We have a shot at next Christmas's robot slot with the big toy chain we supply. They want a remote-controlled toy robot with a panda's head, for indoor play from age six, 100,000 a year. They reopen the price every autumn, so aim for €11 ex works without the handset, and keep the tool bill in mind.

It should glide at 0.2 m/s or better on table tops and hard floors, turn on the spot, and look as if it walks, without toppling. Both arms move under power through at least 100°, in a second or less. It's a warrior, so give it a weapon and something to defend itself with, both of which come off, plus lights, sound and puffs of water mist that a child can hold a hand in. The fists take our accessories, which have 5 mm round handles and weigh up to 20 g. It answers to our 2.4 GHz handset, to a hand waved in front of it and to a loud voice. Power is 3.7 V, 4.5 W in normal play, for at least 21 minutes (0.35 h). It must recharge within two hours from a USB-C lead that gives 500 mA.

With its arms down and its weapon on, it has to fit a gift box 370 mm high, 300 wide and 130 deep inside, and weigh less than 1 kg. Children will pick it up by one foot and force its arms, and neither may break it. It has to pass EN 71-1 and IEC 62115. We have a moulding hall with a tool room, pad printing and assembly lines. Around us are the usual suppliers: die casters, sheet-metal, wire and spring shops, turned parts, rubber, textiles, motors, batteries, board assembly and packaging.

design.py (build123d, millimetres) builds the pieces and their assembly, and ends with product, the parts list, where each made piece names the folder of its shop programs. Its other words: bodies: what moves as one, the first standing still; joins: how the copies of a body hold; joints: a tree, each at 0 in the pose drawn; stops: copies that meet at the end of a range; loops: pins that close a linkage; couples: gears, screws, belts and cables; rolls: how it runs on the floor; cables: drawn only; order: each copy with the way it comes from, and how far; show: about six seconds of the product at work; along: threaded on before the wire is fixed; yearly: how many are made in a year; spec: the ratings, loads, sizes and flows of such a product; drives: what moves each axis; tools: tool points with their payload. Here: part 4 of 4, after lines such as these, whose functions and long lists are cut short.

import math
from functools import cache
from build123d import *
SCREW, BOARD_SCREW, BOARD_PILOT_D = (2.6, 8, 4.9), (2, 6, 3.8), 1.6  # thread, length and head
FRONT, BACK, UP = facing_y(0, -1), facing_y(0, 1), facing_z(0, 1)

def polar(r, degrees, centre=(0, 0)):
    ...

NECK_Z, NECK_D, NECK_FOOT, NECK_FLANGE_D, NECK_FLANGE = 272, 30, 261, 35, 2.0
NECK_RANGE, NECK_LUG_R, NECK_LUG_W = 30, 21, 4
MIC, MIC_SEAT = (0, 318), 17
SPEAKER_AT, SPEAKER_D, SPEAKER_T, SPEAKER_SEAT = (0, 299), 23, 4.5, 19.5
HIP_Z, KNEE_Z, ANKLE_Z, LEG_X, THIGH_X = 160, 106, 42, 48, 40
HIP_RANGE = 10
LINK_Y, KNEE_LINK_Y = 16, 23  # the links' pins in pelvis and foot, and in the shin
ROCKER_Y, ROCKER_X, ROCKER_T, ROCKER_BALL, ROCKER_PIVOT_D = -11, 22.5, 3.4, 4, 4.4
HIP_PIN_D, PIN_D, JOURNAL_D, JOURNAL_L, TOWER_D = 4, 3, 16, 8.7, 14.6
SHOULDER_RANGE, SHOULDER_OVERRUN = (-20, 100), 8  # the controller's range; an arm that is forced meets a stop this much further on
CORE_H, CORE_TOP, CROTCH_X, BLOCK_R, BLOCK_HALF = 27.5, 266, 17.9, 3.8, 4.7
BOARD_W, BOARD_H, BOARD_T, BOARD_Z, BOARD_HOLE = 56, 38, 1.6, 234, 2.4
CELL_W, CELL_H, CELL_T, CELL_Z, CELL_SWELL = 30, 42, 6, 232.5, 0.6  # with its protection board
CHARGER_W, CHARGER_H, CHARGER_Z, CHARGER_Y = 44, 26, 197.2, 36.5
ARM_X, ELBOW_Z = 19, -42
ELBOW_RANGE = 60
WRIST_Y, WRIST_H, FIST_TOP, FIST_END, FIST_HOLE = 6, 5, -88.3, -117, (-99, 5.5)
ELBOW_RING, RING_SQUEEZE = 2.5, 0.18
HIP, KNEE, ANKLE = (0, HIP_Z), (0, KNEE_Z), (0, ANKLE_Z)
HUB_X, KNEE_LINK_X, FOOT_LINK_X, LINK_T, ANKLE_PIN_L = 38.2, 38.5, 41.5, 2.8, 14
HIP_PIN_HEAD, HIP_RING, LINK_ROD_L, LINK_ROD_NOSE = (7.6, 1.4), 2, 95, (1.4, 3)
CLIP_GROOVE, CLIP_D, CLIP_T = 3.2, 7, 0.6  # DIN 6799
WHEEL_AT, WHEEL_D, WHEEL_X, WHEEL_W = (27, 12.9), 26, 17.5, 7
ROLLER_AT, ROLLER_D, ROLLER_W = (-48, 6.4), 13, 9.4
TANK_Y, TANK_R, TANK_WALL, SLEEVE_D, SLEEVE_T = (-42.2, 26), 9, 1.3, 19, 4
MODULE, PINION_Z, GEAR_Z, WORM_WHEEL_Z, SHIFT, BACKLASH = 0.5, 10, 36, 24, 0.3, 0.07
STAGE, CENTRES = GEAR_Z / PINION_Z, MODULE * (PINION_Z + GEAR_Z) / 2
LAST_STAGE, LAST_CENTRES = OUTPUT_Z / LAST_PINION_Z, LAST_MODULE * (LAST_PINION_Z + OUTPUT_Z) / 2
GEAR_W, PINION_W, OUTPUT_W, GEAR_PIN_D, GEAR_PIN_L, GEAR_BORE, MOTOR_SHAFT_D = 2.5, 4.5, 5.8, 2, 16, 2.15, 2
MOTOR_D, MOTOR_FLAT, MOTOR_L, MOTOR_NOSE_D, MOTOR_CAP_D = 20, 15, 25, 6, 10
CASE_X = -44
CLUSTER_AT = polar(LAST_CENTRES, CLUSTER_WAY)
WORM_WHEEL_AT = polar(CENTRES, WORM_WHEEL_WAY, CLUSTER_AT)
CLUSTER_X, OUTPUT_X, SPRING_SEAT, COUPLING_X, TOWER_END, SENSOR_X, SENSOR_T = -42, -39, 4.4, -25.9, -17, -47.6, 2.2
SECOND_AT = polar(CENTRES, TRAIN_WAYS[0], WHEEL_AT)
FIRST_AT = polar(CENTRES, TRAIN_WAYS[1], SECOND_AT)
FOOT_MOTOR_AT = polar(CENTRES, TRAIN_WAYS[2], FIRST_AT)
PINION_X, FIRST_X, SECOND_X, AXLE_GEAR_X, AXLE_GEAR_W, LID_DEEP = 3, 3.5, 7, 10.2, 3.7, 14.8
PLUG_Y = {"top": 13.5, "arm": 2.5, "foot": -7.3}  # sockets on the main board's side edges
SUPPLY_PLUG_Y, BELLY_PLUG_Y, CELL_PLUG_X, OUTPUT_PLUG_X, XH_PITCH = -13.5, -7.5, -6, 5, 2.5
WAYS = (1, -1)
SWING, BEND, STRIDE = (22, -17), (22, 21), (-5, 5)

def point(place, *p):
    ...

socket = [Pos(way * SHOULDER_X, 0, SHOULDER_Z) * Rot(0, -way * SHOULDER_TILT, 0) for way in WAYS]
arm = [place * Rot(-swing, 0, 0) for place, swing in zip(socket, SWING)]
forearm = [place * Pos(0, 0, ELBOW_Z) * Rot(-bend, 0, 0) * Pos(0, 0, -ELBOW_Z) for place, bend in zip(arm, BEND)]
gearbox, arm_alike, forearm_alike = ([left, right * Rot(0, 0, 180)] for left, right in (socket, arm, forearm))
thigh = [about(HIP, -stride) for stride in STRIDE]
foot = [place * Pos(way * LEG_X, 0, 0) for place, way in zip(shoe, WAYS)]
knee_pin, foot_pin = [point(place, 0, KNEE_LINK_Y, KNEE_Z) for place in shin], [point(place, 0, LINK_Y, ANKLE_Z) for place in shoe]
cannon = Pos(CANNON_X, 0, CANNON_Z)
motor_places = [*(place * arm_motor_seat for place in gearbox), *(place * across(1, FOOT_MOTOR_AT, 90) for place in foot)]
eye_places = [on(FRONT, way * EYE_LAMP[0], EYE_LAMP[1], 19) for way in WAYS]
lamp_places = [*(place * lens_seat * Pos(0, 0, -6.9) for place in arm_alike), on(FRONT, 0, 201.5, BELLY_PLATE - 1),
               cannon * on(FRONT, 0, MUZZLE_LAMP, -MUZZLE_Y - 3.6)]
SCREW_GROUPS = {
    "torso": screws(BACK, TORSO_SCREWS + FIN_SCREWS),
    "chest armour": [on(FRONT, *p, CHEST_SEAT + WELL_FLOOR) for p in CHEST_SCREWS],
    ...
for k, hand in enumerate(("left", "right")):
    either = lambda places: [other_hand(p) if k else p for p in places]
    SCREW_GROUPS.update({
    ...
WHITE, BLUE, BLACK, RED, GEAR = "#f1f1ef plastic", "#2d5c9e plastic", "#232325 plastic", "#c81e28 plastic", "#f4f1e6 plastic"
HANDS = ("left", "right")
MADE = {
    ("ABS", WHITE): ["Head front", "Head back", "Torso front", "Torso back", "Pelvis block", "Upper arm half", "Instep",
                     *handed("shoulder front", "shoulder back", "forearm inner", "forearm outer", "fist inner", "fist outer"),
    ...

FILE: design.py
MOTOR = "130 brushed DC motor 3.7 V 1.2 W 9500 rpm with knurled shaft and suppression capacitor"
SENSOR = "rotary position sensor 10 k, hollow shaft potentiometer"
MISTER = "ultrasonic mist disc 16 mm 110 kHz 1.5 W in silicone sleeve"
BOUGHT = {
    "Screw": {"bought": f"TAPPING {SCREW[0]}x{SCREW[1]}"},
    "Board screw": {"bought": f"TAPPING {BOARD_SCREW[0]}x{BOARD_SCREW[1]}"},
    "Cannon screw": {"bought": f"TAPPING {BOARD_SCREW[0]}x{BOARD_SCREW[1]}"},
    "Hip clip": {"bought": f"DIN6799 {CLIP_GROOVE}"},
    "Gear pin": {"bought": f"ISO2338 {GEAR_PIN_D}x{GEAR_PIN_L}"},
    "Roller pin": {"bought": "ISO2338 2x30"},
    "Ankle pin": {"bought": f"ISO2338 {HIP_PIN_D}x{ANKLE_PIN_L}"},
    "Elbow ring": {"bought": f"ORING 9x{ELBOW_RING}"},
    "Hip ring": {"bought": f"ORING {HIP_PIN_D}x{HIP_RING}"},
    "Motor": {"bought": MOTOR, "material": "steel", "finish": "zinc steel", "grams": 12},
    "Motor rotor": {"bought": MOTOR, "material": "steel", "finish": "steel", "grams": 5},
    "Arm sensor": {"bought": SENSOR, "material": "PA6", "finish": BLACK, "grams": 0.3},
    "Arm sensor rotor": {"bought": SENSOR, "material": "PA6", "finish": WHITE, "grams": 0.1},
    "Eye lamp": {"bought": "LED 5", "finish": "#28c0ff plastic"},
    "Red lamp": {"bought": "LED 3", "finish": "#ff3a20 plastic"},
    "Speaker": {"bought": "speaker 23 mm 8 ohm 0.5 W", "material": "steel", "finish": "zinc steel", "grams": 4},
    "Microphone": {"bought": "electret microphone 6 x 2.7", "material": "aluminium", "finish": BLACK, "grams": 0.2},
    "Cell": {"bought": "lithium-ion pouch cell 603040 3.7 V 0.6 Ah 15C with 5 A protection board and thermistor", "material": "aluminium",
             "finish": "#2f7fe0 plastic", "grams": 14},
    "Mist disc": {"bought": MISTER, "material": "stainless steel 316", "finish": "stainless steel", "grams": 0.7},
    "Mist sleeve": {"bought": MISTER, "material": "silicone", "finish": "white rubber", "grams": 0.8},
    "Wick": {"bought": "cotton humidifier wick 8 mm", "material": "felt", "finish": "white felt", "grams": 0.6},
}
SCREW_NAMES, counted = {}, 0
for group, places in SCREW_GROUPS.items():
    SCREW_NAMES[group] = [f"Screw-{counted + k + 1}" for k in range(len(places))]
    counted += len(places)


def xyz(v):
    return [round(c, 4) for c in v]


def aim(place, *way):
    return xyz(point(place, *way) - place.position)


def put(copies, way=None, travel=30):
    step = {"put": [copies] if isinstance(copies, str) else list(copies)}
    return {**step, "from": list(way), "travel": travel} if way else step


def group(name, *steps):
    return {"group": name, "steps": list(steps)}


def hinge(name, on_body, moves, at, axis, **more):
    return {"name": name, "type": "hinge", "on": on_body, "moves": moves, "at": xyz(at), "axis": list(axis), **more}


AHEAD, BEHIND, ABOVE, LEFT, RIGHT = [0, -1, 0], [0, 1, 0], [0, 0, 1], [1, 0, 0], [-1, 0, 0]
bodies = {"torso": ["Torso back-1"], "rocker": ["Rocker-1"],
          "head": ["Head front-1", "Head back-1", "Eye patches-1", "Nose-1", "Ear-1", "Ear-2", "Eye lamp-1", "Eye lamp-2", "Microphone-1", "Speaker-1",
                   *SCREW_NAMES["head"]]}
joints = [hinge("neck", "torso", "head", (0, 0, NECK_FOOT + 3), ABOVE, range=[-NECK_RANGE, NECK_RANGE], holds_by=["Neck ring-1", "Head front-1"]),
          hinge("rocker", "torso", "rocker", (0, ROCKER_Y, HIP_Z), BEHIND)]
stops = [{"joint": "neck", "at": way * NECK_RANGE, "between": ["Head back-1", "Torso back-1"]} for way in WAYS]
# Mouldings are joined with solvent cement, lamps, speaker, microphone and sensors with hot-melt. The cell lies on double-sided tape
joins = [[a, b, "glue"] for a, b in (
    ("Nose-1", "Head front-1"), ("Eye patches-1", "Head front-1"), ("Eye lamp-1", "Eye patches-1"), ("Eye lamp-2", "Eye patches-1"),
    ("Microphone-1", "Head front-1"), ("Speaker-1", "Head back-1"), ("Belly lens-1", "Torso front-1"), ("Red lamp-3", "Belly lens-1"),
    ("Port bezel-1", "Chest armour-1"), ("Triangle lens-1", "Chest armour-1"), ("Cell-1", "Torso back-1"), ("Red lamp-4", "Muzzle-1"),
    ("Cannon bracket-1", "Torso back-1"), ("Cannon bracket-1", "Cannon inner-1"), ("Gun front-1", "Gun back-1"))]
joins += [["Link rod-1", "Pelvis block-1", "press"]]
# Gun and shield stick on tapered pegs, plug and caps are soft, and all these are meant to come off again
joins += [[a, b, "press"] for a, b in (
    ("Gun front-1", "Forearm guard-2"), ("Shield-1", "Forearm guard-1"), ("Filler plug-1", "Tank-1"), ("Screw cap-1", "Chest armour-1"),
    ("Screw cap-2", "Chest armour-1"), ("Bracket seal-1", "Cannon bracket-1"))]
loops, couples, drives, limbs_order, tools = [], [], [], [], []
for k, (hand, way) in enumerate(zip(HANDS, WAYS)):
    n, own = k + 1, lambda piece: f"{hand.title()} {piece}-1"
    one, two = lambda piece: f"{piece}-{n}", lambda piece, first=0: [f"{piece}-{first + 2 * k + j}" for j in (1, 2)]
    fastened = lambda name: SCREW_NAMES[f"{hand} {name}"]
    arm_motor, foot_motor = ([f"Motor-{j}", f"Motor rotor-{j}"] for j in (n, n + 2))
    first, second = two("Cluster gear")
    # The output gear turns with the arm only until its clutch slips
    bodies.update({
        f"{hand} upper arm": [own("shoulder front"), own("shoulder back"), *two("Upper arm half"), *fastened("shoulder"), *fastened("clutch"),
                              *map(one, ("Shoulder lens", "Shoulder trim", "Red lamp", "Output gear", "Output shaft", "Clutch spring", "Arm coupling",
                                         "Arm sensor rotor"))],
        f"{hand} forearm": [*map(own, ("forearm inner", "forearm outer", "fist inner", "fist outer")), *map(one, ("Forearm guard", "Wrist band", "Elbow ring")),
                            *fastened("elbow"), *fastened("wrist"), *(["Gun front-1", "Gun back-1"] if k else ["Shield-1"])],
        f"{hand} arm cluster": [one("Shoulder cluster gear")], f"{hand} worm wheel": [one("Worm wheel")], f"{hand} arm rotor": [arm_motor[1], one("Worm")],
        f"{hand} thigh": [own("thigh inner"), own("thigh outer"), one("Thigh insert"), *fastened("thigh")],
        f"{hand} shin": [*map(own, ("shin inner", "shin outer", "knee guard inner", "knee guard outer")), *fastened("shin"), *fastened("knee guard")],
        f"{hand} foot": [*map(own, ("foot inner", "foot outer", "cuff inner", "cuff outer")),
                         *map(one, ("Instep", "Foot gear case", "Foot gear lid", "Roller pin", "Ankle pin")), foot_motor[0], *two("Gear pin", 4),
                         *fastened("foot"), *fastened("cuff"), *fastened("gear lid")],
        f"{hand} knee link": [one("Knee link")], f"{hand} foot link": [one("Foot link")],
        f"{hand} wheels": [one("Axle"), one("Axle gear"), *two("Wheel"), *two("Tyre")],
        f"{hand} second gear": [second], f"{hand} first gear": [first], f"{hand} foot rotor": [foot_motor[1], one("Motor pinion")],
        **{f"{hand} roller {j}": [copy] for j, copy in enumerate(two("Roller"), 1)}})
    forward, out = aim(socket[k], -1, 0, 0), aim(gearbox[k], 1, 0, 0)
    inward, outside, inside = [-c for c in out], [way, 0, 0], [-way, 0, 0]
    # The right hip follows the left through the rocker. Both hips' rings and the wheels' gearing hold the stride
    stride = {"range": [-HIP_RANGE - STRIDE[k], HIP_RANGE - STRIDE[k]], "holds_by": [one("Hip ring"), own("thigh inner")]} if k == 0 else {}
    joints += [
        hinge(f"{hand} shoulder", "torso", f"{hand} upper arm", point(gearbox[k], -4, 0, 0), forward, range=[limit - SWING[k] for limit in SHOULDER_RANGE]),
        hinge(f"{hand} elbow", f"{hand} upper arm", f"{hand} forearm", point(arm_alike[k], ARM_X, 0, ELBOW_Z), forward, range=[-BEND[k], ELBOW_RANGE - BEND[k]],
              holds_by=[one("Elbow ring"), two("Upper arm half")[1]]),
        hinge(f"{hand} arm cluster", "torso", f"{hand} arm cluster", point(gearbox[k], CLUSTER_X + 3, *CLUSTER_AT), forward),
        hinge(f"{hand} worm wheel", "torso", f"{hand} worm wheel", point(gearbox[k], CASE_X + 2, *WORM_WHEEL_AT), forward),
        hinge(f"{hand} arm rotor", "torso", f"{hand} arm rotor", motor_places[k].position, aim(motor_places[k], 0, 0, 1)),
        hinge(f"{hand} hip", "torso", f"{hand} thigh", (way * 28, *HIP), RIGHT, **stride),
        hinge(f"{hand} knee", f"{hand} thigh", f"{hand} shin", point(thigh[k], way * 43, *KNEE), LEFT),
        hinge(f"{hand} ankle", f"{hand} shin", f"{hand} foot", point(foot[k], 0, *ANKLE), LEFT),
        hinge(f"{hand} knee link", "torso", f"{hand} knee link", (way * (KNEE_LINK_X + LINK_T / 2), LINK_Y, HIP_Z), LEFT),
        hinge(f"{hand} foot link", "torso", f"{hand} foot link", (way * (FOOT_LINK_X + LINK_T / 2), LINK_Y, HIP_Z), LEFT),
        *(hinge(f"{hand} {name}", f"{hand} foot", f"{hand} {name}", point(foot[k], x, *at), LEFT)
          for name, x, at in (("wheels", 0, WHEEL_AT), ("second gear", SECOND_X + 3, SECOND_AT), ("first gear", FIRST_X + 3, FIRST_AT),
                              ("foot rotor", 1, FOOT_MOTOR_AT))),
        *(hinge(f"{hand} roller {j}", f"{hand} foot", f"{hand} roller {j}", point(foot[k], way * (j * ROLLER_W - 4), *ROLLER_AT), LEFT) for j in (1, 2))]
    stops += [{"joint": f"{hand} elbow", "at": limit - BEND[k], "between": [own("forearm outer"), two("Upper arm half")[0]]} for limit in (0, ELBOW_RANGE)]
    stops += [{"joint": "left hip", "at": limit, "between": [own("thigh inner"), "Link rod-1"]} for limit in stride.get("range", ())]
    # The rocker ends in a ball, which tilts in the thigh's slot and slides there, forward and inward at once
    loops += [{"between": [f"{hand} knee link", f"{hand} shin"], "at": xyz(knee_pin[k] + Vector(way * (KNEE_LINK_X + LINK_T / 2), 0, 0)), "axis": LEFT},
              {"between": [f"{hand} foot link", f"{hand} foot"], "at": xyz(foot_pin[k] + Vector(way * (FOOT_LINK_X + LINK_T / 2), 0, 0)), "axis": LEFT},
              {"between": [f"{hand} thigh", "rocker"], "type": "slot", "at": xyz(point(thigh[k], way * ROCKER_X, ROCKER_Y, HIP_Z)), "axis": LEFT,
               "along": aim(thigh[k], *Vector(-way * ROCKER_Y, ROCKER_X, 0).normalized())}]
    couples += [{"follows": f"{hand} {follows}", "drive": f"{hand} {drive}", "ratio": ratio, "between": between} for follows, drive, ratio, between in (
        ("arm cluster", "shoulder", -LAST_STAGE, [one("Shoulder cluster gear"), one("Output gear")]),
        ("worm wheel", "arm cluster", -STAGE, [one("Worm wheel"), one("Shoulder cluster gear")]),
        ("arm rotor", "worm wheel", -way * WORM_WHEEL_Z, [one("Worm"), one("Worm wheel")]), ("second gear", "wheels", -STAGE, [second, one("Axle gear")]),
        ("first gear", "second gear", -STAGE, [first, second]), ("foot rotor", "first gear", -STAGE, [one("Motor pinion"), first]))]
    # The shoulder's peak is where its clutch slips. Its worm locks itself, so it needs no brake.
    drives += [{"joint": f"{hand} shoulder", "by": arm_motor, "rated": 0.15, "peak": 0.2, "speed": 120},
               {"joint": f"{hand} wheels", "by": foot_motor, "rated": 0.03, "peak": 0.1, "speed": 1080}]
    tools.append({"on": own("fist outer"), "at": xyz(point(forearm_alike[k], ARM_X + 4, 0, FIST_HOLE[0])), "payload_kg": 0.02})
    # Gears and wheels sit on knurls, the foot motor on crush ribs.
    # The plain pins are a push fit and captive at both ends, and the tyres are stretched on
    joins += [[a, b, "press"] for a, b in (
        (one("Worm"), arm_motor[1]), (one("Motor pinion"), foot_motor[1]), (one("Axle gear"), one("Axle")), *((wheel, one("Axle")) for wheel in two("Wheel")),
        *zip(two("Tyre"), two("Wheel")), *((pin, one("Shoulder case inner")) for pin in two("Gear pin")),
        *((pin, one("Foot gear case")) for pin in two("Gear pin", 4)), (one("Roller pin"), own("foot outer")), (foot_motor[0], one("Foot gear case")),
        (one("Ankle pin"), one("Foot gear case")))]
    joins += [[a, b, "glue"] for a, b in (
        (own("fist inner"), own("fist outer")), two("Upper arm half"), (one("Forearm guard"), own("forearm outer")), (one("Red lamp"), own("shoulder front")),
        (one("Arm sensor"), one("Shoulder case inner")), (one("Thigh insert"), own("thigh outer")), (own("cuff inner"), own("foot inner")),
        (own("cuff outer"), own("foot outer")))]
    ahead, behind, up = aim(arm[k], 0, -1, 0), aim(arm[k], 0, 1, 0), aim(arm[k], 0, 0, 1)
    limbs_order += [
        group(f"{hand} axle", put(one("Axle")), put(one("Axle gear"), LEFT)),
        *(group(f"{hand} wheel {j}", put(wheel), put(tyre, LEFT, 10)) for j, (wheel, tyre) in enumerate(zip(two("Wheel"), two("Tyre")), 1)),
        group(f"{hand} foot drive", put(one("Foot gear case")), put([*two("Gear pin", 4), one("Ankle pin")], LEFT), put(foot_motor, LEFT, 45),
              put(one("Motor pinion"), LEFT), put(first, LEFT), put(second, LEFT), put(f"@{hand} axle", LEFT, 50), put(one("Foot gear lid"), LEFT),
              put(fastened("gear lid"), LEFT), put(f"@{hand} wheel 1", LEFT), put(f"@{hand} wheel 2", RIGHT)),
        group(f"{hand} outer foot", put(own("foot outer")), put(one("Roller pin"), inside), put(two("Roller")[1], inside, 40), put(two("Roller")[0], inside)),
        group(f"{hand} leg", put(own("shin outer")), put(f"@{hand} foot drive", inside, 60), put(one("Foot link"), inside), put(one("Knee link"), inside),
              put(own("shin inner"), inside, 40), put(fastened("shin"), inside, 40), put(own("thigh outer"), outside, 40), put(own("thigh inner"), inside, 40),
              put(fastened("thigh"), inside, 40), put(own("knee guard outer"), outside, 45), put(own("knee guard inner"), inside, 45),
              put(fastened("knee guard"), inside, 45), put(one("Instep"), AHEAD, 50), put(f"@{hand} outer foot", outside, 45),
              put(own("foot inner"), inside, 45), put(fastened("foot"), inside, 45), put(own("cuff outer"), outside, 45), put(own("cuff inner"), inside, 45),
              put(fastened("cuff"), inside, 45)),
        group(f"{hand} clutch", put(one("Output shaft")), put(one("Output gear"), out), put(one("Clutch spring"), out), put(one("Arm coupling"), out),
              put(fastened("clutch"), out)),
        group(f"{hand} arm motor", put(arm_motor), put(one("Worm"), aim(motor_places[k], 0, 0, 1))),
        group(f"{hand} arm drive", put(one("Shoulder case inner")), put(two("Gear pin"), out), put([one("Arm sensor"), one("Arm sensor rotor")], out),
              put(f"@{hand} arm motor", out), put(one("Worm wheel"), out), put(one("Shoulder cluster gear"), out), put(f"@{hand} clutch", out),
              put(one("Shoulder case outer"), out, 50), put(fastened("shoulder case"), inward)),
        group(f"{hand} fist", put(own("fist outer")), put(own("fist inner"), inward)),
        group(f"{hand} upper arm", put(two("Upper arm half")[0]), put(two("Upper arm half")[1], inward)),
        group(f"{hand} arm", put(own("forearm outer")), put(f"@{hand} fist", inward), put(f"@{hand} upper arm", inward), put(one("Elbow ring"), inward),
              put(own("forearm inner"), inward, 40), put(fastened("elbow"), inward, 45), put(one("Forearm guard"), out, 45), put(one("Wrist band"), inward, 45),
              put(fastened("wrist"), inward, 45), put(one("Shoulder trim"), up), put(own("shoulder front"), ahead),
              put([one("Shoulder lens"), one("Red lamp")], behind), put(own("shoulder back"), behind), put(fastened("shoulder"), behind),
              put(f"@{hand} arm drive", inward))]

# Leads are laid in as their shells close, and are plugged in before the chest and the pack go on
order = [
    *limbs_order,
    group("legs", put("Pelvis block-1"), put("Link rod-1", LEFT, 70), put("Rocker-1", AHEAD), put("@left leg", LEFT, 40), put("@right leg", RIGHT, 40),
          put("Hip ring-1", LEFT), put("Hip ring-2", RIGHT), put("Hip pin-1", LEFT, 55), put("Hip pin-2", RIGHT, 55), put(["Hip clip-1", "Hip clip-2"], ABOVE, 15),
          put("Thigh insert-1", LEFT), put("Thigh insert-2", RIGHT)),
    group("eyes", put("Eye patches-1"), put(["Eye lamp-1", "Eye lamp-2"], BEHIND)),
    group("skull", put("Head back-1"), put("Speaker-1", AHEAD)),
    group("head", put("Head front-1"), put("Nose-1", AHEAD), put("Microphone-1", BEHIND), put("@eyes", BEHIND, 40), put(["Ear-1", "Ear-2"], BEHIND),
          put("@skull", BEHIND), put(SCREW_NAMES["head"], BEHIND, 40)),
    group("muzzle", put("Muzzle-1"), put("Red lamp-4", BEHIND)),
    group("tank", put("Tank-1"), put("Wick spring-1", AHEAD, 75), put("Wick-1", AHEAD, 65), put(["Mist disc-1", "Mist sleeve-1"], AHEAD), put("@muzzle", AHEAD)),
    group("bracket", put("Cannon bracket-1"), put("Bracket seal-1", BEHIND)),
    group("cannon", put("Cannon inner-1"), put("@bracket", RIGHT, 40), put("@tank", RIGHT), put("Cannon outer-1", RIGHT, 40),
          put([*SCREW_NAMES["cannon"], "Cannon screw-1", "Cannon screw-2"], RIGHT), put("Filler plug-1", ABOVE)),
    group("gun", put("Gun front-1"), put("Gun back-1", aim(forearm[1], 0, 1, 0))),
    group("chest", put("Chest armour-1"), put(["Port bezel-1", "Triangle lens-1"], BEHIND, 50)),
    group("front", put("Torso front-1"), put("Belly lens-1", BEHIND, 40), put("Red lamp-3", BEHIND, 40)),
    group("pack", put("Back armour-1"), {"put": ["Charge board-1"], "path": [[0, -2.1, 0], [0, 0, 4], [0, -50, 0]]},
          put(["Board screw-3", "Board screw-4"], AHEAD, 50)),
    put("Torso back-1"), put("@cannon", AHEAD, 80), put("Neck ring-1", AHEAD), put("@head", AHEAD, 100), put("@left arm", AHEAD, 70),
    put("@right arm", AHEAD, 100), put("@legs", AHEAD, 70), put("@front", AHEAD, 110), put(SCREW_NAMES["torso"], BEHIND, 45),
    put("Main board-1", AHEAD), put(["Board screw-1", "Board screw-2"], AHEAD),
    put("@chest", AHEAD, 50), put(SCREW_NAMES["chest armour"], AHEAD), put(["Screw cap-1", "Screw cap-2"], AHEAD, 15),
    put("Cell-1", BEHIND), put("@pack", BEHIND, 50), put(SCREW_NAMES["back armour"], BEHIND),
    put("Shield-1", aim(gearbox[0], 1, 0, 0)), put("@gun", aim(gearbox[1], 1, 0, 0))]


SIGNAL_WIRE, MOTOR_WIRE, SUPPLY_WIRE = 0.6, 0.8, 1.2  # over the insulation, of 32, 28 and 24 AWG


def wire(d, colour, stations):
    """One core, in a smooth line through (body, point) stations."""
    steps = [q - p for (_, p), (_, q) in zip(stations, stations[1:])]
    ways = [(u.normalized() * v.length + v.normalized() * u.length).normalized() for u, v in zip(steps, steps[1:])]
    end = lambda step, way: step.normalized() * (2 * step.normalized().dot(way)) - way
    ways = [end(steps[0], ways[0]), *ways, end(steps[-1], ways[-1])]
    return {"d": d, "finish": colour, "through": [[name, xyz(p), xyz(way)] for (name, p), way in zip(stations, ways)]}


def lead(d, starts, ends, *runs, tail=()):
    """Cores side by side along runs of (body, points on it). The last core goes on through the tail to a terminal further off."""
    names, line = zip(*((name, Vector(p)) for name, *points in runs for p in points))
    count, middle = len(starts), sum(starts, Vector()) / len(starts)
    aside, radius = starts[0] - middle, 0.53 * d / math.sin(math.pi / count)
    cores = [[(names[0], start)] for start in starts]
    for name, before, p, after in zip(names, (middle, *line), line, (*line[1:], ends[0])):
        way = (after - before).normalized()
        aside = (aside - way * aside.dot(way)).normalized()
        for k, core in enumerate(cores):
            c, s = polar(radius, k * 360 / count)
            core.append((name, p + aside * c + way.cross(aside) * s))
    cores[-1] += [(names[-1], Vector(p)) for p in tail]
    return [wire(d, colour, [*core, (names[-1], end)]) for core, end, colour in zip(cores, ends, (RED, BLACK, WHITE))]


def pins(middle, pitch, count=2):
    return [Vector(middle) + Vector(pitch) * (k - (count - 1) / 2) for k in range(count)]


def plug(way, row, shift=0, count=2):
    """Where cores leave a plug at the main board's left or right edge."""
    return pins(FRONT(way * BOARD_W / 2, BOARD_Z + PLUG_Y[row] + shift, CORE_H + BOARD_T + 1.8), (0, 0, 1.25), count)


def charger_plug(x, count):
    return pins(BACK(-x, CHARGER_Z + CHARGER_H / 2 + 1, CHARGER_Y + BOARD_T + 3.4), (XH_PITCH, 0, 0), count)


def terminals(motor):
    return [point(motor_places[motor], way * 6.2, 0, -MOTOR_L - 2.5) for way in WAYS]


def lamp_legs(place):
    return [point(place, way * 1.25, 0, -4) for way in WAYS]


def sensor_pins(arm_drive):
    return [point(gearbox[arm_drive], SENSOR_X + 1.6, y, 5) for y in (-1.2, 0, 1.2)]


# Rails: 5 V 0.48 A from the USB-C socket to the charger; while it is there, the robot is held off. 3.7 V from the cell (two cores and the thermistor's)
# through the power switch's transistor, a resettable fuse (holds 2.6 A, trips at 5 A) and 3 A plugs to the main board, where it feeds the drivers,
# the amplifier and the mist stage: 1.2 A usual, 2.6 A with every drive at its rated torque and all else on, which the cell and its leads drop by 0.6 V.
# 3.0 V 0.1 A from there for controller, radio and sensors, all of which work down to 2.7 V.
# Each side has one DRV8833, 1.5 A a bridge, for its arm motor (limited to 0.83 A) and its foot motor (1 A, the plugs' rating); a stalled motor is switched off.
# Arms, from J2 and J3: motor, potentiometer to an analogue input, and the shoulder lamp through the journal.
# Feet, from J6 and J7 through hip, knee and ankle: motor. The belly lamp has its own plug, J8, behind the board.
# Head, from J4 through the neck: microphone to its amplifier, speaker from the PAM8302, both eye lamps side by side on one output.
# Cannon, from J5 through its sealed bracket: mist disc from the step-up coil, and the muzzle lamp. Both leads sag below J5, so that a drop can't run into it.
# The cell's and the supply's leads lie in loops, so that pack and main board come away far enough to be unplugged; a shoulder lamp's loop feeds the arm's swing.
# A dab of hot-melt relieves each soldered end; the leads' plugs and these dabs are not drawn
cables = [
    *lead(SIGNAL_WIRE, plug(1, "top", -2.5), pins(FRONT(*MIC, MIC_SEAT - 2.7), (2, 0, 0)),  # microphone
          ("torso", (34, -28.5, 245), (36.5, -25.5, 246), (35, -18.5, 252), (30, -14, 255), (26, -12.5, 255.5), (22.5, -12, 256.5), (15, -9.5, 255.5),
           (6, -5, 256)),
          ("head", (2, -3.5, 267.5), (-1, -3, 292), (0.5, -3, 304.5), (0.5, -4.5, 308.5))),
    *lead(SIGNAL_WIRE, plug(1, "top"), pins(BACK(0, SPEAKER_AT[1] - 8.5, SPEAKER_SEAT - 2.8), (3, 0, 0)),  # speaker
          ("torso", (33.5, -29.5, 247), (36.5, -25, 249), (33, -19.5, 254), (29, -18, 255.5), (22.5, -16.5, 256), (8.5, -7, 256.5), (7, -5.5, 258.5)),
          ("head", (4, -2, 266), (1, 4, 276.5))),
    *lead(SIGNAL_WIRE, plug(1, "top", 2.5), lamp_legs(eye_places[0]),  # left eye
          ("torso", (33, -30, 248.5), (36, -25.5, 250), (33, -20.5, 255), (29.5, -18, 256.5), (24, -15.5, 255.5), (16, -13.5, 256.5), (11.5, -11.5, 255.5),
           (5.5, -6.5, 258.5)),
          ("head", (4.5, -4.5, 267.5), (3.5, -3.5, 283), (9.5, -8.5, 292.5), (12, -12, 297.5))),
    *lead(SIGNAL_WIRE, lamp_legs(eye_places[0]), lamp_legs(eye_places[1]),  # right eye
          ("head", (12, -11, 300), (6.5, -9.5, 300), (0, -7, 300.5), (-11, -10.5, 299.5))),
    *lead(SIGNAL_WIRE, plug(-1, "top", 1.25)[::-1], pins(point(cannon, 0, TANK_Y[0] + 1.25, 6.6), (1.2, 0, 0)),  # mist
          ("torso", (-33, -29.5, 248), (-36.5, -25.5, 245.5), (-37, -18.5, 242), (-36, -13, 243.5), (-35, -5.5, 252.5), (-35, 0.5, 256.5), (-34.8, 3.2, 260),
           (-34.8, 3.2, 265), (-34.9, 3.2, 268.4), (-37.2, 3.2, 270.5), (-42, 3.2, 272.3), (-47, 3.2, 274.2), (-49.8, 3.2, 276.5), (-50.5, 3.2, 280),
           (-50.3, 3.2, 283), (-49, 2, 285), (-43.5, -0.5, 288), (-40, -1.5, 299.5), (-47, -3, 306.5), (-49.5, -7.5, 306), (-48, -13.5, 304),
           (-45, -21.5, 303), (-44, -30.5, 303), (-48.5, -36, 306.5), (-51, -39.5, 307), (-51.5, -42, 306.5), (-51, -43.5, 303))),
    *lead(SIGNAL_WIRE, plug(-1, "top", -1.25)[::-1], lamp_legs(lamp_places[3]),  # muzzle lamp
          ("torso", (-33, -29, 245), (-36, -26.5, 243.5), (-36.5, -18, 240), (-34, -11.5, 243), (-32, -5, 252.5), (-34, 4.5, 256.5), (-34.8, 4.5, 260),
           (-34.8, 4.5, 265), (-34.9, 4.5, 268.4), (-37.2, 4.5, 270.5), (-42, 4.5, 272.3), (-47, 4.5, 274.2), (-49.8, 4.5, 276.5), (-50.5, 4.5, 280),
           (-50.3, 4.5, 283), (-52.5, 4.5, 285.5), (-58.5, 2, 287.5), (-61.5, -1, 299.5), (-52.5, -5, 305), (-50, -10, 306), (-48, -13.5, 306),
           (-43, -22, 302.5), (-41.5, -30, 302.5), (-46, -35.5, 305), (-49, -39, 306.5), (-50.5, -43.5, 305.5), (-50.5, -46, 304))),
    *lead(SIGNAL_WIRE, pins(FRONT(0, BOARD_Z + BELLY_PLUG_Y, CORE_H - 5), (-1.25, 0, 0)), lamp_legs(lamp_places[2]),  # belly lamp
          ("torso", (0, -16.5, 225.5), (-1.5, -6.5, 221), (-2.5, -1, 210.5), (-3, -5.5, 202.5), (-1.5, -14, 201))),
    *lead(SUPPLY_WIRE, pins((2, CORE_H + CELL_T - 1, CELL_Z - CELL_H / 2), (1.5, 0, 0), 3), charger_plug(CELL_PLUG_X, 3),  # cell
          ("torso", (-1.5, 32.5, 206.5), (-5.5, 33.5, 205.5), (-9, 34.5, 207.5), (-10.5, 35, 211), (-8.5, 35.5, 218.5), (-0.5, 37.5, 235), (5.5, 41, 235),
           (8.5, 43, 218.5))),
    *lead(SUPPLY_WIRE, charger_plug(OUTPUT_PLUG_X, 2), pins(FRONT(0, BOARD_Z + SUPPLY_PLUG_Y, CORE_H - 9), (-XH_PITCH, 0, 0)),  # supply
          ("torso", (-1.5, 42, 214), (1, 44.5, 233), (-3.5, 42.5, 234.5), (-8.5, 38, 232), (-9, 37.5, 221.5), (-8.5, 38, 218), (-3, 31.5, 207.5),
           (-0.5, 20, 203), (-0.5, 14.5, 192), (-0.5, 4, 184), (0, -3, 184.5), (0, -11.5, 197.5), (0.5, -11, 207.5))),
    *lead(MOTOR_WIRE, plug(1, "arm", -3.1), terminals(0),  # left arm motor
          ("torso", (33, -29.5, 233), (37, -25, 232.5), (38, -15, 231.5), (39.5, -3.5, 229.5), (38.5, 5.5, 223), (35, 10.5, 217.5), (29.5, 15, 216.5),
           (25, 21.5, 220.5), (20.5, 24, 221.5))),
    *lead(SIGNAL_WIRE, plug(1, "arm", 0, 3), sensor_pins(0),  # left arm sensor
          ("torso", (33, -29, 236.5), (37.5, -26.5, 237.5), (37.5, -18, 243.5), (34, -14.5, 251.5), (30.5, -12.5, 254.5), (25.5, -11, 255.5),
           (22.5, -10.5, 256), (16, -7.5, 256), (7, -1, 254))),
    *lead(SIGNAL_WIRE, plug(1, "arm", 3.1), lamp_legs(lamp_places[0]),  # left shoulder lamp
          ("torso", (32.5, -29, 240.5), (38.5, -25, 240.5), (40.5, -22.5, 238), (40.5, -17.5, 229.5), (37.5, -11, 230.5), (39, -10, 243), (37.5, -7.5, 250),
           (37, -4.5, 252.5), (39.5, 1.5, 252.5)),
          ("left upper arm", (44, 2.5, 253.5), (49, 2, 254.5), (55, 2, 255))),
    *lead(MOTOR_WIRE, plug(1, "foot"), terminals(2),  # left foot motor
          ("torso", (32.5, -30.5, 229), (37, -27, 231.5), (38.5, -22, 229.5), (38, -15, 223), (35.5, -9.5, 217), (30.5, -8.5, 210), (26.5, -8.5, 202.5),
           (17, -7, 192), (10.5, -4, 184), (7.5, 4, 178.5), (8, 17, 170), (8, 21.5, 165), (8, 22, 156), (9.5, 13.5, 151.5), (15, 8, 150)),
          ("left thigh", (20, 7, 148.5), (26.5, 8.5, 141.5), (31, 9, 135), (32, 9, 119.5)),
          ("left shin", (32.5, 12, 108), (33, 12, 89), (32.5, 16, 77.5), (33.5, 16.5, 55)),
          ("left foot", (38.5, 18, 36), (23.5, 12, 28.5), (20.5, 8.5, 22)),
          tail=[(20, 5.5, 16)]),
    *lead(MOTOR_WIRE, plug(-1, "arm", -3.1), terminals(1),  # right arm motor
          ("torso", (-32.5, -29.5, 233.5), (-37.5, -24.5, 232.5), (-37, -17.5, 226), (-36.5, -14, 220), (-33, -14, 214), (-26.5, -21.5, 214.5),
           (-23, -23.5, 215), (-19.5, -23.5, 215))),
    *lead(SIGNAL_WIRE, plug(-1, "arm", 0, 3), sensor_pins(1),  # right arm sensor
          ("torso", (-33, -29.5, 236.5), (-35.5, -26.5, 238), (-35.5, -19, 243.5), (-33.5, -14.5, 251), (-29, -12.5, 255), (-26.5, -12, 255.5),
           (-18, -10, 256), (-6.5, -1, 252.5))),
    *lead(SIGNAL_WIRE, plug(-1, "arm", 3.1), lamp_legs(lamp_places[1]),  # right shoulder lamp
          ("torso", (-32, -29.5, 240), (-37.5, -25, 239.5), (-39.5, -21.5, 237), (-40.5, -17.5, 231.5), (-40, -10.5, 231.5), (-38, -9.5, 242),
           (-36.5, -8.5, 249), (-36.5, -7, 250.5), (-37, -5, 251.5), (-42, -1.5, 253.5)),
          ("right upper arm", (-43.5, -1.5, 253.5), (-54.5, -1.5, 255))),
    *lead(MOTOR_WIRE, plug(-1, "foot"), terminals(3),  # right foot motor
          ("torso", (-30, -30.5, 229), (-36, -28, 232), (-39.5, -21.5, 229.5), (-39, -15, 223), (-36, -10, 217), (-30.5, -8.5, 210), (-26, -8.5, 203),
           (-17.5, -7, 192), (-10.5, -3.5, 184), (-8, 3.5, 178), (-8, 16.5, 170.5), (-8.5, 21.5, 164.5), (-8, 22, 156), (-8.5, 13, 151.5), (-14.5, 7, 150)),
          ("right thigh", (-21, 5, 147), (-25, 5, 142), (-30, 5, 136), (-32, 4.5, 118.5)),
          ("right shin", (-33.5, 3.5, 91.5), (-33.5, 4, 77), (-40.5, -2, 63.5), (-52.5, -1, 57)),
          ("right foot", (-62, 0.5, 32), (-72.5, -2.5, 27.5), (-75.5, -5.5, 22)),
          tail=[(-76, -8.5, 16)]),
]
product = {
    "name": "Remote-controlled toy robot",
    "yearly": 100000,
    "pieces": {**{name: {"folder": name.lower().replace(" ", "_"), "material": material, "finish": finish} for (material, finish), names in MADE.items()
                  for name in names}, **BOUGHT},
    "bodies": bodies, "joins": joins, "joints": joints, "stops": stops, "loops": loops, "couples": couples, "drives": drives, "tools": tools, "order": order,
    "cables": cables,
    "rolls": {"along": AHEAD, "wheels": [["left wheels", "Tyre-1"], ["right wheels", "Tyre-3"], *((f"{hand} roller {j}", f"Roller-{2 * k + j}") for k,
            hand in enumerate(HANDS) for j in (1, 2))]},
    "show": [{"light": True, "move": {"roll": 50, "left hip": 12, "left shoulder": -35, "right shoulder": 55}, "seconds": 1.1},
             {"move": {"roll": 100, "left hip": -2, "left shoulder": 25, "right shoulder": 0}, "seconds": 1.1},
             {"move": {"roll": 170, "left hip": 5, "left shoulder": 70, "right shoulder": 95, "neck": -25}, "seconds": 1.4},
             {"move": {"left elbow": 35, "right elbow": -20, "left shoulder": 10, "neck": 25}, "seconds": 1.2},
             {"move": {"roll": 0, "left hip": 0, "left shoulder": 0, "right shoulder": 0, "left elbow": 0, "right elbow": 0, "neck": 0}, "seconds": 1.6}],
    "spec": {"size": [None, None, 330], "grams": 750, "volts": 3.7, "watts": 4.5, "run_hours": 0.35, "use": "toy"},
}
